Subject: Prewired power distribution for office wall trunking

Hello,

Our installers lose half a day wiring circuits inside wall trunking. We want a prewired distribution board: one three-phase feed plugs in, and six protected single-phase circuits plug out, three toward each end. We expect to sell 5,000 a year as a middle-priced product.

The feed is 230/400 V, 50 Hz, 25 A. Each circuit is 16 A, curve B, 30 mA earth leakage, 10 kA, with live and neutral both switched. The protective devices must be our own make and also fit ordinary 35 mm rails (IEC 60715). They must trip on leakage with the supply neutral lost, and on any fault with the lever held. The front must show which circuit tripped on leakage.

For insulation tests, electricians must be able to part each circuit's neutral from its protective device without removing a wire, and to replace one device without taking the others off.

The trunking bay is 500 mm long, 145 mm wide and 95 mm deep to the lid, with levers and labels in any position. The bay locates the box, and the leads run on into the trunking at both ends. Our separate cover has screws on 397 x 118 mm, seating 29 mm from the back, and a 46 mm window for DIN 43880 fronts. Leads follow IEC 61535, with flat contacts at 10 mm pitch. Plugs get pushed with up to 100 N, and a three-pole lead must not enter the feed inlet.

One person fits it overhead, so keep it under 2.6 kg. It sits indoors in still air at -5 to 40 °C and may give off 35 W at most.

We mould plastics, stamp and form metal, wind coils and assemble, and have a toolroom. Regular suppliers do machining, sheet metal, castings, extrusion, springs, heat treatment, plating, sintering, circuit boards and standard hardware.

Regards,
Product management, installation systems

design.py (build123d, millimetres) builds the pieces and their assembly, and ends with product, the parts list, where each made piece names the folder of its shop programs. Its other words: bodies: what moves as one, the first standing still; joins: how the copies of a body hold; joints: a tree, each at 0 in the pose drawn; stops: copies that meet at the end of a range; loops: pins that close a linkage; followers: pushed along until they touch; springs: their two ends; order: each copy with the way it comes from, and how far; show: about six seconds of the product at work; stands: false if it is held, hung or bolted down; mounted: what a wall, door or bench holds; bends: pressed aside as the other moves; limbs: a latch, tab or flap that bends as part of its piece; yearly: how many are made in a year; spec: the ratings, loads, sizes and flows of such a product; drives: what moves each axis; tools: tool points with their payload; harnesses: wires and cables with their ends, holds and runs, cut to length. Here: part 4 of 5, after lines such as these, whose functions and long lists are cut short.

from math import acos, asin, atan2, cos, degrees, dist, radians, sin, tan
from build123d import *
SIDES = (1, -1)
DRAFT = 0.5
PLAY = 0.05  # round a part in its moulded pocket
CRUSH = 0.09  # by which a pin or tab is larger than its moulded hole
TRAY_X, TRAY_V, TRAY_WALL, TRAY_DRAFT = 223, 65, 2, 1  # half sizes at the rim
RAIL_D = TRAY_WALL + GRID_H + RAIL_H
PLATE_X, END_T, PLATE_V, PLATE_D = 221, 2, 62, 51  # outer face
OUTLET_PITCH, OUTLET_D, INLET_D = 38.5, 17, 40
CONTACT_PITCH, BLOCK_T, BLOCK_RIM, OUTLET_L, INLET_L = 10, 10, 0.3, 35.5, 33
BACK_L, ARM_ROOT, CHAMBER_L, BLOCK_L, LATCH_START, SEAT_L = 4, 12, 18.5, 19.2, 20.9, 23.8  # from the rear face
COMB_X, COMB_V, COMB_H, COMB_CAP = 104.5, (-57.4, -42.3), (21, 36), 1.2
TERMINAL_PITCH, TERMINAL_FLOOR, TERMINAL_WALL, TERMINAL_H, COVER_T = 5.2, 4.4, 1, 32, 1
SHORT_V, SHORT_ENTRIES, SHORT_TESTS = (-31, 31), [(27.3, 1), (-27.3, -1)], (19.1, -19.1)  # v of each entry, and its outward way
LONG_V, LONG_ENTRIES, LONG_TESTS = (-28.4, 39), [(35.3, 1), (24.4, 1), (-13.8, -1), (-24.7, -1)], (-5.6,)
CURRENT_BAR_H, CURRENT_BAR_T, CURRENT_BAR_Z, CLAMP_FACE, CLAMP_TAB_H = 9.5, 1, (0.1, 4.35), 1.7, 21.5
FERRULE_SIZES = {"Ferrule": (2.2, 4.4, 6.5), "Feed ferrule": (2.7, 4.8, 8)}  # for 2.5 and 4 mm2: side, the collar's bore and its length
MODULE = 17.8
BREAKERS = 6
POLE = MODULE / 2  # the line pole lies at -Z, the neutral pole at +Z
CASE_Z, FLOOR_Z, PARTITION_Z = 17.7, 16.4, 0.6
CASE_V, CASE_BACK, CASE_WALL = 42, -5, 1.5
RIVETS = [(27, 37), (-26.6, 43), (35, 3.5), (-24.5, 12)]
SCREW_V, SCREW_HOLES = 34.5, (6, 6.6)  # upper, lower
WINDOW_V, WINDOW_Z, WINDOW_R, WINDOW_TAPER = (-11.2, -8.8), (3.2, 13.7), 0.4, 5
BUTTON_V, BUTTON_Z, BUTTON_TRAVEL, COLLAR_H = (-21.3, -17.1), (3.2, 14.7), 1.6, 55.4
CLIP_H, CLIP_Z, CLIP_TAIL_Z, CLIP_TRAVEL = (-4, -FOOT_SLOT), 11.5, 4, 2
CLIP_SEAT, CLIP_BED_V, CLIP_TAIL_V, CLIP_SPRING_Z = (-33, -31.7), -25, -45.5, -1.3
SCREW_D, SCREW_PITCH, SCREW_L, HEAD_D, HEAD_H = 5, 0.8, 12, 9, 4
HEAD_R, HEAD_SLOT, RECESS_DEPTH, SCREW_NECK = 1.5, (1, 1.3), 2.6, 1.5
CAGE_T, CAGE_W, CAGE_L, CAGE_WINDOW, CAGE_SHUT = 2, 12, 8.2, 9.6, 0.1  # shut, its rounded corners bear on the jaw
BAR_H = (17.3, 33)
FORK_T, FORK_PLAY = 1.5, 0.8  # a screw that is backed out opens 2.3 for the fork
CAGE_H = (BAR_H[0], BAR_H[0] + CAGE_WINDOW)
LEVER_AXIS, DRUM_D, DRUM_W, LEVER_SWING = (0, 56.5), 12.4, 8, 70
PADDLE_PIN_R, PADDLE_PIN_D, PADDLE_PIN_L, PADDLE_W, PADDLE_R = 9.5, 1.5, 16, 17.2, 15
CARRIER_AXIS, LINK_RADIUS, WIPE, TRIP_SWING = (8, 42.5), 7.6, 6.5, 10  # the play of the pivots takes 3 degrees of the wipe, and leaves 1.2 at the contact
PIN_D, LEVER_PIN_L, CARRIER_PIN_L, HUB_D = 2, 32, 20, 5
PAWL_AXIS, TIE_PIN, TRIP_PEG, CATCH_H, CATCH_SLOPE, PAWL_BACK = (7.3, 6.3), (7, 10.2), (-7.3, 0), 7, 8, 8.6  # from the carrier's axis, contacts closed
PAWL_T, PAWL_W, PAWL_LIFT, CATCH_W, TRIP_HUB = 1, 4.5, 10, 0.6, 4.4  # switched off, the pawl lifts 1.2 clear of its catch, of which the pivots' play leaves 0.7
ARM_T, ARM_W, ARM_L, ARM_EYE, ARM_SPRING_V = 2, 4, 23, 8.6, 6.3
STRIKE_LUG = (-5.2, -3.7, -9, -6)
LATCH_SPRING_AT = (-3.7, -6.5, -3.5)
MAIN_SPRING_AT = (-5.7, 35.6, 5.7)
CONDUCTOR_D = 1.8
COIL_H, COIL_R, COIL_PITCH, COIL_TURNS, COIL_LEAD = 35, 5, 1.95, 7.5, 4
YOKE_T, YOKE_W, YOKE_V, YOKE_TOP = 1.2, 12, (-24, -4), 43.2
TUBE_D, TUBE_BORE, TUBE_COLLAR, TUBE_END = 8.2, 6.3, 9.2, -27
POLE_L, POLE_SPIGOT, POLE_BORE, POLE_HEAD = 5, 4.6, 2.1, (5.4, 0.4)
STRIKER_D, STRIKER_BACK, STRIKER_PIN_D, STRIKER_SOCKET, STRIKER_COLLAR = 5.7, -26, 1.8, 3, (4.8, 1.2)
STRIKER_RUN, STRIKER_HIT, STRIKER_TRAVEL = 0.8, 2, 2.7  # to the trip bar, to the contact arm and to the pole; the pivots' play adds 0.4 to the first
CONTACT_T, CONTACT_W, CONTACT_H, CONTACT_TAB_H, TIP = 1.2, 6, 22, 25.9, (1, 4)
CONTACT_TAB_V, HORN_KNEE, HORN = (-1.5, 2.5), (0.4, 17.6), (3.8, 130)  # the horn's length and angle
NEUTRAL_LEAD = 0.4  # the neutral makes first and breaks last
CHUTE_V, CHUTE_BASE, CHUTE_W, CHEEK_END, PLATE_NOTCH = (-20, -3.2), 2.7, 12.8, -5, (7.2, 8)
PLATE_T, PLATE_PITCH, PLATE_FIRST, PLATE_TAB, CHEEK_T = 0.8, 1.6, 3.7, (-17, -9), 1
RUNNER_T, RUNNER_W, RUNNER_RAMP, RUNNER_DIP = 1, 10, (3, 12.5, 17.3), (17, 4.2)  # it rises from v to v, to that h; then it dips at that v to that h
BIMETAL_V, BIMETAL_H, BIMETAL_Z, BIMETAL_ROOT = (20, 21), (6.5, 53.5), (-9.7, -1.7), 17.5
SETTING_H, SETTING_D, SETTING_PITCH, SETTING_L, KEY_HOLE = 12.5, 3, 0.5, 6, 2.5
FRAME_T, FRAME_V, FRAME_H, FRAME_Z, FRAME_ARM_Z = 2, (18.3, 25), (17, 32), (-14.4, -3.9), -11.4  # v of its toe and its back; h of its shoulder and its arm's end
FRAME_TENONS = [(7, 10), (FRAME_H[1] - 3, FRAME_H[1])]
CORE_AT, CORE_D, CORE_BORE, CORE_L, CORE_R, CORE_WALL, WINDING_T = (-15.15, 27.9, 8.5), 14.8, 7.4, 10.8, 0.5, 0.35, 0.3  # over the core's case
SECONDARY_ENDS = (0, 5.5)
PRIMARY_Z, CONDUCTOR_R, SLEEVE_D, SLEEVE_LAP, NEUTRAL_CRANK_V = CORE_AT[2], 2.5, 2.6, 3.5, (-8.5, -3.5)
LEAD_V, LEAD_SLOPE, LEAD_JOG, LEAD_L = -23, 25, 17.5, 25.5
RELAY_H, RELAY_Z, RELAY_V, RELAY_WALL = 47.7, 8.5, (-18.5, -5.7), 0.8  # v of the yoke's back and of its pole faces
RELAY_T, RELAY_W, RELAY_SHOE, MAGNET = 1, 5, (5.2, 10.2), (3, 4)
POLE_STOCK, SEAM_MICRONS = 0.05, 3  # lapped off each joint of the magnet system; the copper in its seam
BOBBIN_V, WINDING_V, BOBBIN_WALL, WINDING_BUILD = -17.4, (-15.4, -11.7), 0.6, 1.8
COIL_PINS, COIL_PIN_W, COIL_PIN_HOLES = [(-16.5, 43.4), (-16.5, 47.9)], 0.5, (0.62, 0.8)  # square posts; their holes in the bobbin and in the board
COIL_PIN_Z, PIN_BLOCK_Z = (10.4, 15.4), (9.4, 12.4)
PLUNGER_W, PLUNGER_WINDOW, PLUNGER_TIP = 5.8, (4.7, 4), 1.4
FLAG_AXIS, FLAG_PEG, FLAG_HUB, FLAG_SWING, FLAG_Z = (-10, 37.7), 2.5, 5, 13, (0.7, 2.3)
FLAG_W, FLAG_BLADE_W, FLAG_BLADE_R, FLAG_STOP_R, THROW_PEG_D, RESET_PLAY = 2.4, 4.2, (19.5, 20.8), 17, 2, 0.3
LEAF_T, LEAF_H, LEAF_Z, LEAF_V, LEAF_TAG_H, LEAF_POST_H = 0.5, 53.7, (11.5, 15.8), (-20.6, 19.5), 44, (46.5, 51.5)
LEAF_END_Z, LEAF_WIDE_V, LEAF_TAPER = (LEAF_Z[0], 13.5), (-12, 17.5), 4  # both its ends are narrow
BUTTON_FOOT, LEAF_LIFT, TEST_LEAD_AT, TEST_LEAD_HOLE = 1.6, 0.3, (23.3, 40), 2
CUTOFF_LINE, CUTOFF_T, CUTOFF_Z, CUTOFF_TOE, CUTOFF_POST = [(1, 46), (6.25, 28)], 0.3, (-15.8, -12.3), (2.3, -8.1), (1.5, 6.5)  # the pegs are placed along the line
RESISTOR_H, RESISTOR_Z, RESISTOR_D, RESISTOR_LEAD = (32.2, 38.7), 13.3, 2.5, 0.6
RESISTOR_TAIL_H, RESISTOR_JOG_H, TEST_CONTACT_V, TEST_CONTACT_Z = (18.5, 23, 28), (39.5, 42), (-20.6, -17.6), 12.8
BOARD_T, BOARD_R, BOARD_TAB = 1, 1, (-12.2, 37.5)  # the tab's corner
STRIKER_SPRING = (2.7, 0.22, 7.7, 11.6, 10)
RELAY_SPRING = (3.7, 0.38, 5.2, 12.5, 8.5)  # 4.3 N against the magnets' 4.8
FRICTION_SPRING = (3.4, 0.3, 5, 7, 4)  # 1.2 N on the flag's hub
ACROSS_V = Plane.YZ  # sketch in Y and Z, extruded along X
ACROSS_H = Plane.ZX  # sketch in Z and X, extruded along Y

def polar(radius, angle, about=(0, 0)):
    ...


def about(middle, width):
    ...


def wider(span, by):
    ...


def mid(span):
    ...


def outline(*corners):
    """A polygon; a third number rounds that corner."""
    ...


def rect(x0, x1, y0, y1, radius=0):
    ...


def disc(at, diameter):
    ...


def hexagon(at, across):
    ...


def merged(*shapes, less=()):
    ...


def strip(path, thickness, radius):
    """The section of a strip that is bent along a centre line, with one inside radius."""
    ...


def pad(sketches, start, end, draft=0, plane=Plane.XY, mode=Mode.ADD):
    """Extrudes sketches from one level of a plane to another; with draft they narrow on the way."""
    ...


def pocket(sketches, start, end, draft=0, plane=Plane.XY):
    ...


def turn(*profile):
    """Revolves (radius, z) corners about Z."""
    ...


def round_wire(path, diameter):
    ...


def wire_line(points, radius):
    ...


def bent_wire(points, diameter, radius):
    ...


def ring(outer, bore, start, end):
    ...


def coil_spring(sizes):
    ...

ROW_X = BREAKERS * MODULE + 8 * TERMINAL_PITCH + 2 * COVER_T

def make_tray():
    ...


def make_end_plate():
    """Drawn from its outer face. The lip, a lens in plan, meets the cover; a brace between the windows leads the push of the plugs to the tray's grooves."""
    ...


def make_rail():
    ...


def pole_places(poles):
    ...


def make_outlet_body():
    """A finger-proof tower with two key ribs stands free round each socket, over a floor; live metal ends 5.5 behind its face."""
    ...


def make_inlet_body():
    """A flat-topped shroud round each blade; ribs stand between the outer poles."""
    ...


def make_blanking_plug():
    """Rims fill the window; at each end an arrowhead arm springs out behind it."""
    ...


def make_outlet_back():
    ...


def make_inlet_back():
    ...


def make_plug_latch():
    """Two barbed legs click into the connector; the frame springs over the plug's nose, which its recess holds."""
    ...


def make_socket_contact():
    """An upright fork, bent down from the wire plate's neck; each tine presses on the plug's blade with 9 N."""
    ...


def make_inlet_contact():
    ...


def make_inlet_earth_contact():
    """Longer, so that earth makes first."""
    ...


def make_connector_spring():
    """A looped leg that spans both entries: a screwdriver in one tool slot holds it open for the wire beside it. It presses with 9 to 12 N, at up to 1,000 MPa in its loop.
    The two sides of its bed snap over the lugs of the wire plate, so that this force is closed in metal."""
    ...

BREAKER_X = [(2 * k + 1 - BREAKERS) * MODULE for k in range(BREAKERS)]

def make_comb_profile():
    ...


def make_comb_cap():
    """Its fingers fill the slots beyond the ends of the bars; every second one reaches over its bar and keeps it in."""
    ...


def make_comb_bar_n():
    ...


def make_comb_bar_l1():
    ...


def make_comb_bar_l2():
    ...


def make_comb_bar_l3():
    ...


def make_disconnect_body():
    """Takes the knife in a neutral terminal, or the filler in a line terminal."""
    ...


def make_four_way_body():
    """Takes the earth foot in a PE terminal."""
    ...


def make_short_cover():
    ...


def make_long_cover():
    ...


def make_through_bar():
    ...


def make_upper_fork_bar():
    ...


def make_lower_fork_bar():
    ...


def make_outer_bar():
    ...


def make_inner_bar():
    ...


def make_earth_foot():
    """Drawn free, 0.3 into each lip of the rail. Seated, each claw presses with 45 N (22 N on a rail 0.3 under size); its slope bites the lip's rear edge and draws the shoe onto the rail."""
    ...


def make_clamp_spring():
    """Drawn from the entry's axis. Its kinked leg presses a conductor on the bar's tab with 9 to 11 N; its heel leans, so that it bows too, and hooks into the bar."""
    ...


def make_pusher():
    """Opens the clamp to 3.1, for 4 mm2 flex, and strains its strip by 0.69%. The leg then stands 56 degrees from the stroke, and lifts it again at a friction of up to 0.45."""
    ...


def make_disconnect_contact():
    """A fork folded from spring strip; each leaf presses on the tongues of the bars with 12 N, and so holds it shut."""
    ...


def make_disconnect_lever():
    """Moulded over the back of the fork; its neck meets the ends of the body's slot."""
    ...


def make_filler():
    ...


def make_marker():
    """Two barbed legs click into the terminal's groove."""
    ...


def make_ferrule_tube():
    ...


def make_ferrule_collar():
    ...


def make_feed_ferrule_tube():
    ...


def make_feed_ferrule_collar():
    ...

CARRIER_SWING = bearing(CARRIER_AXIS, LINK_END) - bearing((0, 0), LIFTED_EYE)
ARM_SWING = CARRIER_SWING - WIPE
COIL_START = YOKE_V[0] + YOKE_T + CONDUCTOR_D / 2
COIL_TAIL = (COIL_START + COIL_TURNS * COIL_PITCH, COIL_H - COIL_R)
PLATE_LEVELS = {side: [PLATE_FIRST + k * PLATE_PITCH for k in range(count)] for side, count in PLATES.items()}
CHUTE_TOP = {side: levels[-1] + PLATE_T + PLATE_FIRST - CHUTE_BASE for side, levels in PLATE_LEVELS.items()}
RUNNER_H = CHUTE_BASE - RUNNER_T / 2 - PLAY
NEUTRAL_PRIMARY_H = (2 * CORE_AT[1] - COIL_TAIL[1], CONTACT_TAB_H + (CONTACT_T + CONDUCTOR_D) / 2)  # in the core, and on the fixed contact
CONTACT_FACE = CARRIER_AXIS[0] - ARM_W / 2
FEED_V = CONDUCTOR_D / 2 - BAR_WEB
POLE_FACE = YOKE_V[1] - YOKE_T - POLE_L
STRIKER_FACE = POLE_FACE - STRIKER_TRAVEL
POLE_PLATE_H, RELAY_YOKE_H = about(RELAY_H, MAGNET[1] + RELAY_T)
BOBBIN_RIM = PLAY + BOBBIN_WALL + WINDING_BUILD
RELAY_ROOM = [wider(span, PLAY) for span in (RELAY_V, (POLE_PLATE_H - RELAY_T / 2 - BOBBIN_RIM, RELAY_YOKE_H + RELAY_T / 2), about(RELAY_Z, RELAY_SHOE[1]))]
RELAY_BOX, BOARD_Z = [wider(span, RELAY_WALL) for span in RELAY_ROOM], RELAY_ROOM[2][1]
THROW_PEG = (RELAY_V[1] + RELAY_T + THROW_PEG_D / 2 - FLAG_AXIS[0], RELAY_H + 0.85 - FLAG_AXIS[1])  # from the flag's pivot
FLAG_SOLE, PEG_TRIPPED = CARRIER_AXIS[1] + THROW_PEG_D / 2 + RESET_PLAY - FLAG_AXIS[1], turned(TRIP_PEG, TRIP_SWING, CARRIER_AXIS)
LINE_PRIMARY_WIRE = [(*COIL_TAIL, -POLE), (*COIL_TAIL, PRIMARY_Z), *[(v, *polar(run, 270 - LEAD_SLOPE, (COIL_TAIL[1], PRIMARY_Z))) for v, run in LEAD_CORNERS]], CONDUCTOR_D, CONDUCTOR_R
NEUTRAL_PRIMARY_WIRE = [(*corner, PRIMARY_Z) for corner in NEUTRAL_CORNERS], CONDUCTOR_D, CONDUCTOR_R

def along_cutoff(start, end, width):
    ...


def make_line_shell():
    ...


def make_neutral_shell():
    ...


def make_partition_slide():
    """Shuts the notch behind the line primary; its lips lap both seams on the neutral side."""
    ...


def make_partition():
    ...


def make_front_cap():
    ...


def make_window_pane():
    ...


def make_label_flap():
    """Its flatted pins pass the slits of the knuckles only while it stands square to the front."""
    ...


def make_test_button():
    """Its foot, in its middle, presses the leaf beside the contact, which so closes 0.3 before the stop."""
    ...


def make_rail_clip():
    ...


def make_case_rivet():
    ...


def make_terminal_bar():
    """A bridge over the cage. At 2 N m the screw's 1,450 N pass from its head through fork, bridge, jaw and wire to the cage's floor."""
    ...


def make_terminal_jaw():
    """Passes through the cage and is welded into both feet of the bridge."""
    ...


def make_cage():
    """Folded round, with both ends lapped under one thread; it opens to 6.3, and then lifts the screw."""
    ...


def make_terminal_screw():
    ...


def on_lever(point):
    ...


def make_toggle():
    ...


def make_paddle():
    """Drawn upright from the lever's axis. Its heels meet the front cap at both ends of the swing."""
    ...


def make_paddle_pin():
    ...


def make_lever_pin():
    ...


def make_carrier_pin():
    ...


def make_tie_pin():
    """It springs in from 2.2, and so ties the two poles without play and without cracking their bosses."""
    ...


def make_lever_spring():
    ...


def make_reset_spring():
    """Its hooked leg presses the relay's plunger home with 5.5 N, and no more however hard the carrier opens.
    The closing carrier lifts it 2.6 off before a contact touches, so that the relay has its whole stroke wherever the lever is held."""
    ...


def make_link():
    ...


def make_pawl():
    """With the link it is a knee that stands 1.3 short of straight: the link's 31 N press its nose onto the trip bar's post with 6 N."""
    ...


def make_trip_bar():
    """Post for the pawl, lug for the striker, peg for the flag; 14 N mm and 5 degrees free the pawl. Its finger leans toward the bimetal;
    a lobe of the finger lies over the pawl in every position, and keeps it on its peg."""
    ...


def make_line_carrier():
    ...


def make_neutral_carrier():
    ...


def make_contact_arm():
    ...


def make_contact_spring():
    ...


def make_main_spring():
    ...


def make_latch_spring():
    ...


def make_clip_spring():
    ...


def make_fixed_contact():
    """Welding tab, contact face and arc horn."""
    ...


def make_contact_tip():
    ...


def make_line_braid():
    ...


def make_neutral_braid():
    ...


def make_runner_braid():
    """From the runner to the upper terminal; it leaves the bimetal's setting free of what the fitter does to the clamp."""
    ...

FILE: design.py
def make_yoke():
    (rear, front), top, foot = wider(YOKE_V, -YOKE_T / 2), YOKE_TOP - YOKE_T / 2, CONTACT_TAB_H + (CONTACT_T + YOKE_T) / 2
    with BuildPart() as piece:
        pad(strip([(rear, COIL_H - YOKE_W / 2), (rear, top), (front, top), (front, foot), (CONTACT_TAB_V[1], foot)], YOKE_T, YOKE_T), *about(-POLE, YOKE_W))
        pocket(disc((COIL_H, -POLE), TUBE_D), *about(rear, 2), plane=ACROSS_V)
        pocket(disc((COIL_H, -POLE), POLE_SPIGOT), *about(front, 2), plane=ACROSS_V)
    return piece.part


def make_trip_coil():
    """Of enamelled wire, stripped at its ends. One tail lies on the yoke; the other is the line primary: it crosses the partition, passes the ring core and comes back to the lower terminal."""
    tail = wire_line(LINE_PRIMARY_WIRE[0], CONDUCTOR_R)
    with BuildLine() as path:
        Line((COIL_START, COIL_H + COIL_R, COIL_LEAD - POLE), (COIL_START, COIL_H + COIL_R, -POLE))
        half_turn = Helix(COIL_PITCH, COIL_PITCH / 2, COIL_R, lefthand=True, mode=Mode.PRIVATE)
        for k in range(round(2 * COIL_TURNS)):
            add(Plane((COIL_START + k * COIL_PITCH / 2, COIL_H, -POLE), x_dir=(0, (-1) ** k, 0), z_dir=(1, 0, 0)) * half_turn)
        add(tail)
    with BuildPart() as piece:
        round_wire(path.wire(), CONDUCTOR_D)
    return piece.part


def make_coil_tube():
    r, bore, end = TUBE_D / 2, TUBE_BORE / 2, YOKE_V[1] - YOKE_T
    with BuildPart() as piece:
        turn((0, TUBE_END), (TUBE_COLLAR / 2 - 0.1, TUBE_END, 0.3), (TUBE_COLLAR / 2, YOKE_V[0]), (r - 0.04, YOKE_V[0]), (r - 0.21, end), (bore + 0.02, end),
             (bore - 0.17, STRIKER_BACK), (0, STRIKER_BACK))
    return piece.part


def make_pole_core(head=POLE_HEAD):
    """Its spigot is staked over the yoke, against a mandrel through the coil; then the tube is pressed on."""
    r, hole, spigot, bore = TUBE_BORE / 2 + 0.02, STRIKER_SPRING[0] / 2 + 0.1, (POLE_SPIGOT - PLAY) / 2, POLE_BORE / 2
    end, seat, crest = POLE_FACE + POLE_L, STRIKER_FACE + STRIKER_SPRING[2], YOKE_V[1] + head[1]
    with BuildPart() as piece:
        turn((hole, POLE_FACE), (r, POLE_FACE, 0.2), (r, end, 0.2), (spigot, end), (spigot, crest), (bore, crest), (bore, seat), (hole, seat))
        add(ring(head[0], POLE_BORE, YOKE_V[1], crest))
    return piece.part


def make_striker():
    """The coil's armature, with 0.26 of play or more. It leaves its spring's 0.52 N at 54 A, and trips the breaker from 69 to 76 A (curve B: 48 to 80 A)."""
    r, back, socket, floor = STRIKER_D / 2, STRIKER_BACK, (STRIKER_PIN_D - CRUSH) / 2, STRIKER_FACE - STRIKER_SOCKET
    with BuildPart() as piece:
        turn((0, back), (r, back, 0.3), (r, STRIKER_FACE, 0.2), (socket, STRIKER_FACE), (socket, floor), (0, floor))
    return piece.part


def make_striker_pin():
    """Of plastic, so that it doesn't bridge the magnet's gap. Its collar turns the trip bar; then its nose hammers the line contact 1.9 open."""
    r, rim, foot = STRIKER_PIN_D / 2, STRIKER_COLLAR[0] / 2, STRIKER_FACE - STRIKER_SOCKET
    face, nose = CARRIER_AXIS[0] + STRIKE_LUG[0] - STRIKER_RUN, CONTACT_FACE - STRIKER_HIT
    with BuildPart() as piece:
        turn((0, foot), (r - 0.2, foot), (r, foot + 0.5), (r, face - STRIKER_COLLAR[1], 0.5), (rim, face - STRIKER_COLLAR[1]), (rim, face), (r, face), (r, nose, 0.3), (0, nose))
    return piece.part


def make_striker_spring():
    return coil_spring(STRIKER_SPRING)


def make_bimetal():
    """At 1.3 times the rated 16 A it warms by 65 K and would bend 1.5: 0.3 to the finger, 0.8 to free the pawl, and 0.4 lost to the finger's 2.9 N, friction included."""
    with BuildPart() as piece:
        pad(rect(*BIMETAL_H, *BIMETAL_Z, 0.5), *BIMETAL_V, plane=ACROSS_V)
    return piece.part


def make_bimetal_frame():
    """Resistance brazed under the line runner's dip. Its screw bends the runner's post, so that the setting is closed in steel; two tenons, far apart, give it its place in the shell."""
    (toe, back), (shoulder, end), base = FRAME_V, FRAME_H, RUNNER_DIP[1] - (RUNNER_T + FRAME_T) / 2
    with BuildPart() as piece:
        pad(strip([(toe, base), (back, base), (back, end)], FRAME_T, FRAME_T / 2), *FRAME_Z)
        pad([rect(*tenon, 0.2 - FLOOR_Z, FRAME_ARM_Z, 0.4) for tenon in FRAME_TENONS], *about(back, FRAME_T), plane=ACROSS_V)
        pocket([rect(shoulder, end + FRAME_T, FRAME_ARM_Z, 0, FRAME_T / 2), disc((SETTING_H, -POLE), SETTING_D)], *about(back, FRAME_T), plane=ACROSS_V)
    return piece.part


def make_setting_screw():
    r = SETTING_D / 2
    with BuildPart() as piece:
        turn((0, -SETTING_L), (r - 0.35, -SETTING_L), (r, 0.35 - SETTING_L), (r, 0), (0, 0))
        pocket(hexagon((0, 0), SETTING_D / 2), 0, -2)
    return piece.part


def make_arc_runner():
    """Takes the arc from the open arm, 2 away, and leads it under the chute. On the line pole its post carries the bimetal, and the setting screw tips both."""
    (start, end, crest), (leg, dip), post = RUNNER_RAMP, RUNNER_DIP, BIMETAL_V[1] + RUNNER_T / 2
    with BuildPart() as piece:
        pad(strip([(CHUTE_V[0], RUNNER_H), (start, RUNNER_H), (end, crest), (leg, crest), (leg, dip), (post, dip), (post, BIMETAL_ROOT)], RUNNER_T, 0.8), *about(0, RUNNER_W))
    return piece.part


def make_arc_plate():
    (back, front), side = CHUTE_V, CHUTE_W / 2
    half = [(back, side), (PLATE_TAB[0], side), (PLATE_TAB[0], side + CHEEK_T), (PLATE_TAB[1], side + CHEEK_T), (PLATE_TAB[1], side), (front, side, 0.5), (front, PLATE_NOTCH[0] / 2, 0.5)]
    with BuildPart() as piece:
        pad(outline(*[(c[1], c[0], *c[2:]) for c in half], (0, front - PLATE_NOTCH[1], 0.8), *[(-c[1], c[0], *c[2:]) for c in reversed(half)]), 0, PLATE_T, plane=ACROSS_H)
    return piece.part


def chute_cheek(side):
    with BuildPart() as piece:
        pad(rect(CHUTE_V[0], CHEEK_END, CHUTE_BASE, CHUTE_TOP[side]), -CHEEK_T / 2, CHEEK_T / 2)
        pocket([rect(*wider(PLATE_TAB, -CRUSH / 2), h, h + PLATE_T) for h in PLATE_LEVELS[side]], -CHEEK_T, CHEEK_T)
    return piece.part


def make_chute_cheek():
    return chute_cheek(-1)


def make_neutral_chute_cheek():
    return chute_cheek(1)


# ---------------------------------------------------------------- Breaker: leakage release and test circuit


def core_section(grow=0):
    return rect(*wider((CORE_BORE / 2, CORE_D / 2), grow), *about(0, CORE_L + 2 * grow), CORE_R + grow)


def make_ring_core():
    """Its own output trips the relay, whatever the mains voltage: 22 mA of leakage (15 to 30 are asked) give 71 mV and 0.35 mA there.
    With a permeability of 50,000 to 200,000 a relay set apart from it would need 21 to 29 mA, so the two are set together."""
    inset = 2 * (CORE_WALL + PLAY)
    return ring(CORE_D - inset, CORE_BORE + inset, *about(0, CORE_L - inset))


def make_core_cup():
    """Two make a round-edged case, in which the ribbon lies free of the winding's pull and of its varnish."""
    with BuildPart() as piece:
        revolve(Plane.XZ * merged(core_section(), less=[core_section(-CORE_WALL), rect(0, CORE_D, 0, CORE_L)]), Axis.Z)
    return piece.part


def make_secondary_winding():
    with BuildPart() as piece:
        revolve(Plane.XZ * merged(core_section(WINDING_T), less=[core_section()]), Axis.Z)
        pocket(disc(SECONDARY_ENDS, 1), 0, CORE_L)
    return piece.part


def make_neutral_primary():
    with BuildPart() as piece:
        bent_wire(*NEUTRAL_PRIMARY_WIRE)
    return piece.part


def sleeve(points):
    """Covers a primary until it is 3.5 past the winding, or past the partition."""
    path = wire_line(points, CONDUCTOR_R)
    with BuildPart() as piece:
        sweep(Plane(path @ 0, z_dir=path % 0) * merged(disc((0, 0), SLEEVE_D), less=[disc((0, 0), CONDUCTOR_D)]), path)
    return piece.part


def make_line_sleeve():
    run = (PRIMARY_Z + SLEEVE_LAP) / cos(radians(LEAD_SLOPE))
    return sleeve([(*COIL_TAIL, -SLEEVE_LAP), *LINE_PRIMARY_WIRE[0][1:3], (LEAD_V, *polar(run, 270 - LEAD_SLOPE, (COIL_TAIL[1], PRIMARY_Z)))])


def make_neutral_sleeve():
    start, (low, _) = CORE_AT[0] - CORE_L / 2 - WINDING_T - SLEEVE_LAP, NEUTRAL_PRIMARY_H
    return sleeve([(v, h, PRIMARY_Z) for v, h in [(start, low), (NEUTRAL_CRANK_V[0], low), (mid(NEUTRAL_CRANK_V), mid(NEUTRAL_PRIMARY_H))]])


def board_outline():
    (rear, front), (base, crown), (tab_v, tab_h) = *RELAY_BOX[:2], BOARD_TAB
    return outline(*[(*corner, BOARD_R) for corner in [(rear, tab_h), (tab_v, tab_h), (tab_v, base), (front, base), (front, crown), (rear, crown)]])


def make_trip_board():
    """The relay's lid. It has no supply: two tantalum capacitors tune core and relay broadly to 50 Hz, and two Zener diodes clamp the core in a heavy earth fault."""
    with BuildPart() as piece:
        pad(merged(board_outline(), less=[disc(at, COIL_PIN_HOLES[1]) for at in COIL_PINS]), 0, BOARD_T)
    return piece.part


def plunger_section(grow=0):
    return rect(*about(RELAY_H, PLUNGER_W + 2 * grow), *about(RELAY_Z, RELAY_W + 2 * grow))


def make_relay_case():
    """A box for the magnet system, and a spout that guides the plunger; the flag's peg comes up through the spout's floor."""
    (v, h, z), mouth, window = RELAY_ROOM, PLUNGER_TIP - 0.3, RELAY_BOX[0][1]
    with BuildPart() as piece:
        for face in (RELAY_BOX[2][0], BOARD_Z):
            pad(rect(*RELAY_BOX[0], *RELAY_BOX[1]), RELAY_Z, face, DRAFT)
        for face in about(RELAY_Z, RELAY_W + 0.3 + 2 * RELAY_WALL):
            pad(rect(v[1], mouth, *about(RELAY_H, PLUNGER_W + 0.2 + 2 * RELAY_WALL)), RELAY_Z, face, DRAFT)
        pocket(rect(*wider(v, PLAY), *wider(h, PLAY)), z[1], z[0], DRAFT)
        pocket(plunger_section(0.15), mouth, v[1] - 0.1, DRAFT, ACROSS_V)
        pocket(rect(window, window + PLUNGER_WINDOW[0] + 0.2, *about(RELAY_H, PLUNGER_WINDOW[1] + 0.2)), z[0], RELAY_Z)
    return piece.part


def relay_leg(stock):
    """The plan of both legs of the relay: a shank, and a shoe that takes the magnets."""
    (back, face), shoe = RELAY_V, RELAY_V[1] - RELAY_SHOE[0]
    return merged(rect(*about(RELAY_Z, RELAY_W), back, shoe), rect(*about(RELAY_Z, RELAY_SHOE[1]), shoe, face + stock))


def make_relay_yoke(stock=0):
    """Annealed after bending. The lapped foot of its back bears 3 microns of copper, the seam that shunts the magnets, and is laser spot welded on the lapped pole plate.
    Both pole faces are then lapped together. With 2 microns at each lapped joint the coil's loop has 1.8e6 A/Wb."""
    back = RELAY_V[0] + RELAY_T / 2
    with BuildPart() as piece:
        pad(strip([(back, POLE_PLATE_H + RELAY_T / 2 - stock), (back, RELAY_YOKE_H), (RELAY_V[1] + stock, RELAY_YOKE_H)], RELAY_T, RELAY_T), *RELAY_ROOM[2])
        pad(relay_leg(stock), *RELAY_ROOM[1], plane=ACROSS_H, mode=Mode.INTERSECT)
    return piece.part


def make_relay_pole_plate(stock=0):
    under, seam = about(POLE_PLATE_H, RELAY_T)
    with BuildPart() as piece:
        pad(relay_leg(stock), under + POLE_STOCK, seam + stock, plane=ACROSS_H)
    return piece.part


def make_relay_magnet():
    """Two are glued between the shoes, magnetised there and weakened until the relay lets go at 22 mA through its own core.
    They then hold the armature with some 4.8 N, which 0.5 ampere turns bring down to the spring's 4.3.
    AlNiCo loses 0.02% of its flux a kelvin, and the spring 0.03% of its force: the release stays at 21 to 23 mA from -5 to 70 C."""
    with BuildPart() as piece:
        pad(disc((0, 0), MAGNET[0]), 0, MAGNET[1])
        chamfer(piece.edges().filter_by(GeomType.CIRCLE), 0.15)
    return piece.part


def round_shank(grow, radius=0):
    return rect(*about(POLE_PLATE_H, RELAY_T + 2 * grow), *about(RELAY_Z, RELAY_W + 2 * grow), radius)


def make_relay_bobbin():
    """A block behind its rear cheek holds the coil's pins; its front cheek is the spring's seat."""
    (rear, front), seat, base = WINDING_V, RELAY_V[1] - RELAY_SHOE[0], POLE_PLATE_H - RELAY_T / 2 - BOBBIN_RIM
    crown, (low, high) = RELAY_YOKE_H - RELAY_T / 2 - PLAY, about(RELAY_Z, RELAY_W + 2 * BOBBIN_RIM)
    with BuildPart() as piece:
        pad([rect(rear - BOBBIN_WALL, rear, base, crown), rect(front, seat, base, crown)], low, high)
        pad(rect(BOBBIN_V, rear, base, crown - 0.8), *PIN_BLOCK_Z)
        pad(round_shank(PLAY + BOBBIN_WALL, BOBBIN_WALL), rear, front, plane=ACROSS_V)
        pocket(round_shank(PLAY), BOBBIN_V, seat, plane=ACROSS_V)
        pocket([disc(at, COIL_PIN_HOLES[0]) for at in COIL_PINS], COIL_PIN_Z[0], PIN_BLOCK_Z[1])
    return piece.part

def make_relay_coil():
    with BuildPart() as piece:
        pad(merged(round_shank(BOBBIN_RIM, BOBBIN_WALL + WINDING_BUILD), less=[round_shank(PLAY + BOBBIN_WALL, BOBBIN_WALL)]), *WINDING_V, plane=ACROSS_V)
    return piece.part


def make_coil_pin():
    """Its corners bite into the bobbin. An end of the relay's winding is wrapped round it and dip soldered."""
    with BuildPart() as piece:
        pad(rect(*about(0, COIL_PIN_W), *about(0, COIL_PIN_W)), *COIL_PIN_Z)
    return piece.part


def make_relay_armature(stock=0):
    with BuildPart() as piece:
        pad(plunger_section(), RELAY_V[1] - stock, RELAY_V[1] + RELAY_T - PLAY, plane=ACROSS_V)
    return piece.part


def make_relay_plunger():
    """A fork that carries the armature; the flag's peg stands in it, so that the armature pushes on its own axis."""
    start, (length, width) = RELAY_V[1] + RELAY_T - PLAY, PLUNGER_WINDOW
    with BuildPart() as piece:
        pad(plunger_section(), start, PLUNGER_TIP, plane=ACROSS_V)
        pocket(rect(start, start + length, *about(RELAY_H, width)), *RELAY_ROOM[2])
    return piece.part


def make_relay_spring():
    return coil_spring(RELAY_SPRING)


def make_flag():
    """Drawn about its pivot, hidden. The relay throws it against the trip bar and under the window; closing the breaker pushes it back.
    It turns the trip bar by 9 degrees or more from the first touch of a contact, where 5 free the pawl."""
    stem, blade = (Rot(0, 0, FLAG_SWING) * rect(-FLAG_W / 2, width - FLAG_W / 2, start, FLAG_BLADE_R[1]) for width, start in ((FLAG_W, 0), (FLAG_BLADE_W, FLAG_BLADE_R[0])))
    with BuildPart() as piece:
        pad(merged(disc((0, 0), FLAG_HUB), stem, blade, outline((0, 0), (6.5, FLAG_SOLE), (11.7, FLAG_SOLE, 0.4), (11.7, FLAG_SOLE + 2), (8, 12.4), (-2.5, 12.4))), *FLAG_Z)
        pad(disc(THROW_PEG, THROW_PEG_D + PLAY), FLAG_Z[1], RELAY_Z + 1, DRAFT)
        pad(blade, FLAG_Z[1], WINDOW_Z[1] + 0.4, DRAFT)
        pocket(disc((0, 0), FLAG_PEG + 0.15), *FLAG_Z)
    return piece.part


def make_friction_spring():
    """Presses the flag onto the partition, so that it stays where it is put."""
    return coil_spring(FRICTION_SPRING)


def make_test_leaf():
    """The test button's spring and contact: 1.1 N at rest, 7 N at the stop. It is fed through the cut-off leaf. Its narrow ends stay 4 from the mouths of the nose's seams."""
    (start, end), narrow, wide = LEAF_WIDE_V, LEAF_END_Z[1], LEAF_Z[1]
    with BuildPart() as piece:
        pad(strip([(LEAF_V[1], LEAF_TAG_H), (LEAF_V[1], LEAF_H), (LEAF_V[0], LEAF_H)], LEAF_T, 2 * LEAF_T), *LEAF_END_Z)
        pad(outline((narrow, start - LEAF_TAPER), (wide, start), (wide, end), (narrow, end)), *about(LEAF_H, LEAF_T), plane=ACROSS_H)
        pad(rect(*TEST_CONTACT_V, *about(LEAF_H, LEAF_T)), mid(BUTTON_Z) - BUTTON_FOOT / 2 - 0.3, LEAF_Z[0])
    return piece.part


def make_cutoff_leaf():
    """The closed line arm presses its toe 0.4 aside. The open arm stands 2.7 off, which ends the test current and parts the test circuit from the load."""
    length = dist(*CUTOFF_LINE)
    with BuildPart() as piece:
        pad(along_cutoff(0, length, CUTOFF_T), *CUTOFF_Z)
        pad(along_cutoff(length - CUTOFF_TOE[0], length, CUTOFF_T), CUTOFF_Z[1], CUTOFF_TOE[1])
    return piece.part


def make_test_resistor():
    """Its front lead lies on the relay's case as the fixed test contact; its rear lead returns 70 mA to the neutral ahead of the core."""
    beside, end = PRIMARY_Z + (CONDUCTOR_D + RESISTOR_LEAD) / 2, RELAY_BOX[1][1] + RESISTOR_LEAD / 2
    rise = [*[(LEAD_V, h, RESISTOR_Z) for h in (RESISTOR_TAIL_H[2], RESISTOR_JOG_H[0])], (TEST_CONTACT_V[0], RESISTOR_JOG_H[1], TEST_CONTACT_Z), *[(v, end, TEST_CONTACT_Z) for v in TEST_CONTACT_V]]
    with BuildPart() as piece:
        bent_wire([*[(FEED_V, h, beside) for h in RESISTOR_TAIL_H[:2]], *rise], RESISTOR_LEAD, 0.8)
        pad(disc((RESISTOR_Z, LEAD_V), RESISTOR_D), *RESISTOR_H, plane=ACROSS_H)
    return piece.part


# ---------------------------------------------------------------- Places

TRAY = Location(Plane((0, 0, TRAY_V), x_dir=(1, 0, 0), z_dir=(0, -1, 0)))
RAIL = Location(Plane((0, -RAIL_D, TRAY_V), x_dir=(0, 0, 1), z_dir=(1, 0, 0)))
ALONG_V, ALONG_H = Rot(0, 90, 0), Rot(-90, 0, 0)

ENDS = [TRAY * Rot(0, 0, angle) * Pos(PLATE_X, 0, 0) for angle in (180, 0)]  # left, right
OUTLETS = [end * Pos(0, side * k * OUTLET_PITCH, OUTLET_D) for end, side in zip(ENDS, (-1, 1)) for k in (-1, 0, 1)]  # circuits 1 to 6, from the bottom up
INLET, BLANK = [end * Pos(0, 0, INLET_D) for end in ENDS]
OUTLET_POLES = [outlet * Pos(-OUTLET_L, y, 0) for outlet in OUTLETS for y in pole_places(3)]  # N, PE, L
LATCHES = [(outlet, LATCH_START - OUTLET_L) for outlet in OUTLETS] + [(INLET, LATCH_START - INLET_L)]
INLET_POLES = [INLET * Pos(-INLET_L, y, 0) for y in pole_places(5)]  # N, PE, L1, L2, L3

UNITS = [RAIL * Pos(0, 0, x) for x in BREAKER_X]
POLES = [unit * Pos(0, 0, side * POLE) for unit in UNITS for side in (-1, 1)]
FIXED_CONTACTS = [pole * Pos(NEUTRAL_LEAD * (k % 2), 0, 0) for k, pole in enumerate(POLES)]
CLAMPS = [unit * Pos(end * SCREW_V, 0, side * POLE) * Rot(0, 90 - 90 * end, 0) for unit in UNITS for end in (1, -1) for side in (-1, 1)]  # upper L, N, lower L, N
CARRIER = Pos(*CARRIER_AXIS) * Rot(0, 0, CARRIER_SWING)
ARM = Pos(*CARRIER_AXIS) * Rot(0, 0, ARM_SWING)
CHEEKS = [Pos(0, 0, z) for z in about(0, CHUTE_W + CHEEK_T)]
MAGNETS = [Pos(RELAY_V[1] - RELAY_SHOE[0] / 2, RELAY_H - MAGNET[1] / 2, z) * ALONG_H for z in about(RELAY_Z, RELAY_SHOE[1] - MAGNET[0])]
RELAY_SEAT = Pos(RELAY_V[1] - RELAY_SPRING[2], RELAY_H, RELAY_Z) * ALONG_V
FLAGS_SHOWN = [False] + [True] * (BREAKERS - 1)
FED_CLAMPS = {"L1": 2, "N": 3, "L2": 6, "L3": 10}
UPPER_CLAMPS = [k for k in range(len(CLAMPS)) if k % 4 < 2]
WIRED_CLAMPS = {"Ferrule": UPPER_CLAMPS, "Feed ferrule": list(FED_CLAMPS.values())}
GRIPS = {k: FERRULE_SIZES[kind][0] for kind, clamps in WIRED_CLAMPS.items() for k in clamps}
FERRULES = {kind: [CLAMPS[k] * Pos(CASE_V - SCREW_V, BAR_H[0] - GRIPS[k] / 2, 0) * ALONG_V for k in clamps] for kind, clamps in WIRED_CLAMPS.items()}
CAGES = [clamp * Pos(0, -GRIPS.get(k, CAGE_SHUT), 0) for k, clamp in enumerate(CLAMPS)]
SCREWS = [clamp * Pos(0, BAR_H[1] + FORK_T * (k not in UPPER_CLAMPS), 0) * ALONG_H * Rot(0, 0, 40) for k, clamp in enumerate(CLAMPS)]

LEFT_GROUP = ["long cover", "PE left", "N in", "short cover", "N3", "N2", "N1", "L3", "L2", "L1"]
RIGHT_GROUP = ["short cover", "L4", "L5", "L6", "N4", "N5", "N6", "N7", "long cover", "PE right"]


def lined_up(group, start):
    widths = [COVER_T if "cover" in name else TERMINAL_PITCH for name in group]
    return [(name, RAIL * Pos(0, 0, start + sum(widths[:k]))) for k, name in enumerate(group)]


ROW = lined_up(LEFT_GROUP, -ROW_X) + lined_up(RIGHT_GROUP, BREAKERS * MODULE)
LINE_NAMES, NEUTRAL_NAMES, EARTH_NAMES = [f"L{k + 1}" for k in range(6)], [f"N{k + 1}" for k in range(7)], ["PE left", "PE right"]
LONG_NAMES = EARTH_NAMES + ["N in"]
TERMINALS = {name: dict(ROW)[name] for name in LINE_NAMES + NEUTRAL_NAMES + LONG_NAMES}
CELLS = {(name, k): place * Pos(v, 0, mid(CURRENT_BAR_Z)) * Rot(0, 90 - 90 * way, 0)
         for name, place in TERMINALS.items() for k, (v, way) in enumerate(LONG_ENTRIES if name in LONG_NAMES else SHORT_ENTRIES)}


def copies(piece, places, *offsets):
    return [place * offset * piece for place in places for offset in offsets or [Location()]]


def terminals(names):
    return [TERMINALS[name] for name in names]


def covers(kind):
    return [place * Pos(0, 0, COVER_T) for name, place in ROW if name == kind]


if __name__ == "__main__":
    disconnect_body, four_way_body = make_disconnect_body(), make_four_way_body()
    assembly = Compound(children=[
        TRAY * make_tray(),  # Tray-1
        RAIL * make_rail(),  # Rail-1
        *copies(make_end_plate(), ENDS),  # End plate
        BLANK * make_blanking_plug(),  # Blanking plug-1
        INLET * make_inlet_body(),  # Inlet body-1
        INLET * Pos(-INLET_L, 0, 0) * make_inlet_back(),  # Inlet back-1
        *copies(make_inlet_contact(), INLET_POLES[:1] + INLET_POLES[2:]),  # Inlet contact
        INLET_POLES[1] * make_inlet_earth_contact(),  # Inlet earth contact-1
        *copies(make_outlet_body(), OUTLETS),  # Outlet body
        *copies(make_outlet_back(), OUTLETS, Pos(-OUTLET_L, 0, 0)),  # Outlet back
        *copies(make_socket_contact(), OUTLET_POLES),  # Socket contact
        *copies(make_connector_spring(), OUTLET_POLES + INLET_POLES),  # Connector spring
        *copies(make_plug_latch(), [place * Pos(x, 0, 0) for place, x in LATCHES]),  # Plug latch
        *copies(disconnect_body, terminals(LINE_NAMES)),  # Line terminal body
        *copies(disconnect_body, terminals(NEUTRAL_NAMES)),  # Neutral terminal body
        *copies(four_way_body, terminals(EARTH_NAMES)),  # Earth terminal body
        TERMINALS["N in"] * four_way_body,  # Feed terminal body-1
        *copies(make_short_cover(), covers("short cover")),  # Short cover
        *copies(make_long_cover(), covers("long cover")),  # Long cover
        *copies(make_through_bar(), terminals(LINE_NAMES)),  # Through bar
        *copies(make_filler(), terminals(LINE_NAMES)),  # Filler
        *copies(make_upper_fork_bar(), terminals(NEUTRAL_NAMES)),  # Upper fork bar
        *copies(make_lower_fork_bar(), terminals(NEUTRAL_NAMES)),  # Lower fork bar
        *copies(make_disconnect_lever(), terminals(NEUTRAL_NAMES)),  # Disconnect lever
        *copies(make_disconnect_contact(), terminals(NEUTRAL_NAMES)),  # Disconnect contact
        *copies(make_outer_bar(), terminals(LONG_NAMES)),  # Outer bar
        *copies(make_inner_bar(), terminals(LONG_NAMES)),  # Inner bar
        *copies(make_earth_foot(), terminals(EARTH_NAMES)),  # Earth foot
        *copies(make_clamp_spring(), CELLS.values()),  # Clamp spring
        *copies(make_pusher(), CELLS.values()),  # Pusher
        *copies(make_marker(), TERMINALS.values()),  # Marker
        RAIL * make_comb_profile(),  # Comb profile-1
        *copies(make_comb_cap(), [RAIL * Pos(0, mid(COMB_H), 0)], Pos(0, 0, COMB_X - COMB_CAP), Rot(180, 0, 0) * Pos(0, 0, COMB_X - COMB_CAP)),  # Comb cap
        RAIL * make_comb_bar_n(),  # Comb bar N-1
        RAIL * make_comb_bar_l1(),  # Comb bar L1-1
        RAIL * make_comb_bar_l2(),  # Comb bar L2-1
        RAIL * make_comb_bar_l3(),  # Comb bar L3-1
        *copies(make_ferrule_tube(), FERRULES["Ferrule"]),  # Ferrule tube
        *copies(make_ferrule_collar(), FERRULES["Ferrule"]),  # Ferrule collar
        *copies(make_feed_ferrule_tube(), FERRULES["Feed ferrule"]),  # Feed ferrule tube
        *copies(make_feed_ferrule_collar(), FERRULES["Feed ferrule"]),  # Feed ferrule collar
        *copies(make_line_shell(), UNITS),  # Line shell
        *copies(make_neutral_shell(), UNITS),  # Neutral shell
        *copies(make_partition(), UNITS),  # Partition
        *copies(make_partition_slide(), UNITS),  # Partition slide
        *copies(make_front_cap(), UNITS),  # Front cap
        *copies(make_window_pane(), UNITS),  # Window pane
        *copies(make_label_flap(), UNITS, Pos(0, 0, -POLE)),  # Label flap
        *copies(make_test_button(), UNITS),  # Test button
        *copies(make_rail_clip(), UNITS),  # Rail clip
        *copies(make_clip_spring(), UNITS, Pos(CLIP_SEAT[1], mid(CLIP_H), CLIP_SPRING_Z) * ALONG_V),  # Clip spring
        *copies(make_case_rivet(), UNITS, *[Pos(*at) for at in RIVETS]),  # Case rivet
        *copies(make_terminal_bar(), CLAMPS),  # Terminal bar
        *copies(make_terminal_jaw(), CLAMPS),  # Terminal jaw
        *copies(make_cage(), CAGES),  # Cage
        *copies(make_terminal_screw(), SCREWS),  # Terminal screw
        *copies(make_toggle(), UNITS),  # Toggle
        *copies(make_paddle(), UNITS, Pos(*LEVER_AXIS, -POLE) * Rot(0, 0, LEVER_SWING / 2)),  # Paddle
        *copies(make_paddle_pin(), UNITS, Pos(*on_lever((0, PADDLE_PIN_R)), -POLE)),  # Paddle pin
        *copies(make_lever_pin(), UNITS, Pos(*LEVER_AXIS, -LEVER_PIN_L / 2)),  # Lever pin
        *copies(make_lever_spring(), UNITS),  # Lever spring
        *copies(make_reset_spring(), UNITS),  # Reset spring
        *copies(make_link(), UNITS),  # Link
        *copies(make_pawl(), UNITS, CARRIER * Pos(*PAWL_AXIS) * Rot(0, 0, -PAWL_LIFT) * Pos(*PAWL_AXIS).inverse()),  # Pawl
        *copies(make_trip_bar(), UNITS, CARRIER),  # Trip bar
        *copies(make_line_carrier(), UNITS, CARRIER),  # Line carrier
        *copies(make_neutral_carrier(), UNITS, CARRIER),  # Neutral carrier
        *copies(make_carrier_pin(), UNITS, CARRIER * Pos(0, 0, -CARRIER_PIN_L / 2)),  # Carrier pin
        *copies(make_tie_pin(), UNITS, CARRIER * Pos(*TIE_PIN)),  # Tie pin
        *copies(make_contact_arm(), POLES, ARM),  # Contact arm
        *copies(make_contact_spring(), POLES, ARM * Pos(ARM_SPRING_V, ARM_W / 2) * ALONG_H),  # Contact spring
        *copies(make_main_spring(), UNITS, Pos(*MAIN_SPRING_AT) * ALONG_V),  # Main spring
        *copies(make_latch_spring(), UNITS, CARRIER * Pos(*LATCH_SPRING_AT) * ALONG_V),  # Latch spring
        *copies(make_fixed_contact(), FIXED_CONTACTS),  # Fixed contact
        *copies(make_contact_tip(), FIXED_CONTACTS),  # Contact tip
        *copies(make_line_braid(), UNITS),  # Line braid
        *copies(make_neutral_braid(), UNITS),  # Neutral braid
        *copies(make_yoke(), UNITS),  # Yoke
        *copies(make_trip_coil(), UNITS),  # Trip coil
        *copies(make_coil_tube(), UNITS, Pos(0, COIL_H, -POLE) * ALONG_V),  # Coil tube
        *copies(make_pole_core(), UNITS, Pos(0, COIL_H, -POLE) * ALONG_V),  # Pole core
        *copies(make_striker(), UNITS, Pos(0, COIL_H, -POLE) * ALONG_V),  # Striker
        *copies(make_striker_pin(), UNITS, Pos(0, COIL_H, -POLE) * ALONG_V),  # Striker pin
        *copies(make_striker_spring(), UNITS, Pos(STRIKER_FACE, COIL_H, -POLE) * ALONG_V),  # Striker spring
        *copies(make_bimetal(), UNITS),  # Bimetal
        *copies(make_bimetal_frame(), UNITS),  # Bimetal frame
        *copies(make_setting_screw(), UNITS, Pos(BIMETAL_V[1] + RUNNER_T + SETTING_L, SETTING_H, -POLE) * ALONG_V),  # Setting screw
        *copies(make_arc_runner(), POLES),  # Arc runner
        *copies(make_runner_braid(), POLES),  # Runner braid
        *copies(make_arc_plate(), UNITS, *[Pos(0, h, side * POLE) for side, levels in PLATE_LEVELS.items() for h in levels]),  # Arc plate
        *copies(make_chute_cheek(), POLES[0::2], *CHEEKS),  # Chute cheek
        *copies(make_neutral_chute_cheek(), POLES[1::2], *CHEEKS),  # Neutral chute cheek
        *copies(make_ring_core(), UNITS, Pos(*CORE_AT) * ALONG_V),  # Ring core
        *copies(make_core_cup(), UNITS, *[Pos(*CORE_AT) * Rot(0, 90 * side, 0) for side in SIDES]),  # Core cup
        *copies(make_secondary_winding(), UNITS, Pos(*CORE_AT) * ALONG_V),  # Secondary winding
        *copies(make_neutral_primary(), UNITS),  # Neutral primary
        *copies(make_line_sleeve(), UNITS),  # Line sleeve
        *copies(make_neutral_sleeve(), UNITS),  # Neutral sleeve
        *copies(make_trip_board(), UNITS, Pos(0, 0, BOARD_Z)),  # Trip board
        *copies(make_relay_case(), UNITS),  # Relay case
        *copies(make_relay_yoke(), UNITS),  # Relay yoke
        *copies(make_relay_pole_plate(), UNITS),  # Relay pole plate
        *copies(make_relay_magnet(), UNITS, *MAGNETS),  # Relay magnet
        *copies(make_relay_bobbin(), UNITS),  # Relay bobbin
        *copies(make_relay_coil(), UNITS),  # Relay coil
        *copies(make_coil_pin(), UNITS, *[Pos(*at) for at in COIL_PINS]),  # Coil pin
        *copies(make_relay_armature(), UNITS),  # Relay armature
        *copies(make_relay_plunger(), UNITS),  # Relay plunger
        *copies(make_relay_spring(), UNITS, RELAY_SEAT),  # Relay spring
        *copies(make_flag(), [unit * Pos(*FLAG_AXIS) * Rot(0, 0, -FLAG_SWING * shown) for unit, shown in zip(UNITS, FLAGS_SHOWN)]),  # Flag
        *copies(make_friction_spring(), UNITS, Pos(*FLAG_AXIS, FLAG_Z[1])),  # Friction spring
        *copies(make_test_leaf(), UNITS),  # Test leaf
        *copies(make_cutoff_leaf(), UNITS),  # Cutoff leaf
        *copies(make_test_resistor(), UNITS),  # Test resistor
    ])


# ---------------------------------------------------------------- Pieces


def made(material, finish, *names, **more):
    return {name: {"folder": name.lower().replace(" ", "_"), "material": material, "finish": finish, **more} for name in names}


LIGHT_GREY, CASE_GREY, LEVER_GREY, TERMINAL_GREY = "#c8c8c5 plastic", "#dadada plastic", "#aeb0bb plastic", "#a2a4a6 plastic"
BLACK, BLUE, ORANGE, NATURAL = "#29292c plastic", "#1687cf plastic", "#e0702c plastic", "#e6e0cc plastic"
SPRING_STEEL = "stainless spring steel 301"
PIECES = {
    **made("PA6-GF30 V0", LIGHT_GREY, "Tray", "End plate"),
    **made("galvanised steel DX51D", "zinc steel", "Rail"),
    **made("PA6 V0", BLACK, "Blanking plug", "Inlet body", "Outlet body"),
    **made("PA6 V0", "#8c8c8e plastic", "Inlet back", "Outlet back", "Plug latch"),
    **made("copper ETP", "tin", "Inlet contact", "Inlet earth contact"),
    **made("copper CuCr1Zr", "tin", "Socket contact"),
    **made(SPRING_STEEL, "stainless steel", "Connector spring", "Clamp spring", flexible=True),
    **made("PA6 V0", TERMINAL_GREY, "Line terminal body", folder="disconnect_body"),
    **made("PA6 V0", BLUE, "Neutral terminal body", folder="disconnect_body"),
    **made("PA6 V0", "#86b23a plastic", "Earth terminal body", folder="four_way_body"),
    **made("PA6 V0", BLUE, "Feed terminal body", folder="four_way_body"),
    **made("PA6 V0", ORANGE, "Short cover", "Long cover", "Disconnect lever"),
    **made("PA6-GF30 V0", ORANGE, "Pusher"),
    **made("PA6 V0", TERMINAL_GREY, "Filler"),
    **made("PA6 V0", "white plastic", "Marker"),
    **made("copper ETP", "tin", "Through bar", "Outer bar", "Inner bar", "Upper fork bar", "Lower fork bar"),
    **made("phosphor bronze", "tin", "Disconnect contact", flexible=True),
    **made("phosphor bronze", "tin", "Earth foot"),
    **made("PC-ABS V0", LIGHT_GREY, "Comb profile", "Comb cap"),
    **made("copper ETP", "copper", "Comb bar N", "Comb bar L1", "Comb bar L2", "Comb bar L3", "Fixed contact", "Neutral primary"),
    **made("copper ETP, enamelled", "copper", "Trip coil"),
    **made("copper CuCr1Zr", "copper", "Terminal bar", "Terminal jaw"),
    **made("PA6-GF30 V0", CASE_GREY, "Line shell", "Neutral shell", "Partition", "Partition slide", "Front cap"),
    **made("PC", "#b9d0d8 clear", "Label flap"),
    **made("PC", "clear", "Window pane"),
    **made("PA6 V0", BLUE, "Test button"),
    **made("PA6 V0", LIGHT_GREY, "Rail clip"),
    **made("PA6 V0", "#dcd24a plastic", "Flag"),
    **made("PA6-GF30 V0", LEVER_GREY, "Toggle", "Paddle"),
    **made("PBT-GF30 V0", NATURAL, "Trip bar", "Line carrier", "Neutral carrier", "Coil tube", "Striker pin", "Relay plunger"),
    **made("PA6 V0", NATURAL, "Relay case", "Relay bobbin"),
    **made("PA6-GF30 V0", "#8a2f2f plastic", "Chute cheek", "Neutral chute cheek"),
    **made("steel DC01", "zinc steel", "Cage", threads=[{"male": False, "d": SCREW_D, "pitch": SCREW_PITCH, "from": [0, CAGE_H[1] + 2 * CAGE_T + PLAY, 0], "to": [0, CAGE_H[1], 0]}]),
    **made("bolt steel 23MnB4", "zinc steel", "Terminal screw", threads=[{"male": True, "d": SCREW_D, "pitch": SCREW_PITCH, "from": [0, 0, -SCREW_NECK], "to": [0, 0, -SCREW_L]}]),
    **made("steel DC01", "nickel", "Arc plate"),
    **made("nickel-iron strip", "stainless steel", "Relay pole plate", "Relay armature"),  # the grade with 48% nickel, which carries the relay's 1.1 T
    **made("nickel-iron strip", "copper", "Relay yoke"),
    **made("steel DC01", "copper", "Yoke", "Arc runner"),
    **made("steel DC01", "copper", "Bimetal frame",
           threads=[{"male": False, "d": SETTING_D, "pitch": SETTING_PITCH, "from": [FRAME_V[1] + FRAME_T / 2, SETTING_H, -POLE], "to": [FRAME_V[1] - FRAME_T / 2, SETTING_H, -POLE]}]),
    **made("stainless steel 304", "stainless steel", "Link", "Clip spring", "Contact spring", "Main spring", "Latch spring", "Striker spring", "Relay spring", "Friction spring"),
    **made(SPRING_STEEL, "stainless steel", "Lever spring", "Reset spring"),
    **made("steel C45", "blackened steel", "Pawl"),
    **made("copper ETP", "silver", "Contact arm"),
    **made("silver contact AgSnO2", "silver", "Contact tip"),
    **made("cold-heading steel C10C", "nickel", "Striker"),
    **made("cold-heading steel C10C", "nickel", "Pole core", set=True),
    **made("bimetal strip steel", "steel", "Bimetal"),
    **made("nanocrystalline iron ribbon", "steel", "Ring core"),
    **made("copper winding", "copper", "Secondary winding", "Relay coil"),
    **made("phosphor bronze", "bronze", "Test leaf", "Cutoff leaf", flexible=True),
    **made("FR4", "green plastic", "Trip board"),
    "Ferrule tube": {"bought": "insulated ferrule DIN 46228-4, 2.5 mm2, 12 long", "material": "copper", "finish": "tin", "grams": 0.15},
    "Ferrule collar": {"bought": "insulated ferrule DIN 46228-4, 2.5 mm2, 12 long", "material": "PP", "finish": "#3f5fd8 plastic", "grams": 0.05},
    "Feed ferrule tube": {"bought": "insulated ferrule DIN 46228-4, 4 mm2, 12 long", "material": "copper", "finish": "tin", "grams": 0.25},
    "Feed ferrule collar": {"bought": "insulated ferrule DIN 46228-4, 4 mm2, 12 long", "material": "PP", "finish": TERMINAL_GREY, "grams": 0.07},
    "Case rivet": {"bought": "tubular rivet 2.5 x 0.3 x 36, DIN 7340, steel, grips 34", "material": "steel", "finish": "zinc steel", "grams": 0.65, "set": True},
    "Paddle pin": {"bought": "slotted spring pin ISO 8752 1.5 x 16", "material": "spring steel", "finish": "blackened steel", "grams": 0.14},
    "Lever pin": {"bought": f"ISO2338 {PIN_D}x{LEVER_PIN_L}"},
    "Carrier pin": {"bought": f"ISO2338 {PIN_D}x{CARRIER_PIN_L}"},
    "Tie pin": {"bought": f"coiled spring pin, light duty, ISO 8751 {PIN_D} x {CARRIER_PIN_L}", "material": "spring steel", "finish": "blackened steel", "grams": 0.22},
    "Setting screw": {"bought": f"ISO4026 M{SETTING_D}x{SETTING_L}"},  # locked with lacquer after calibration
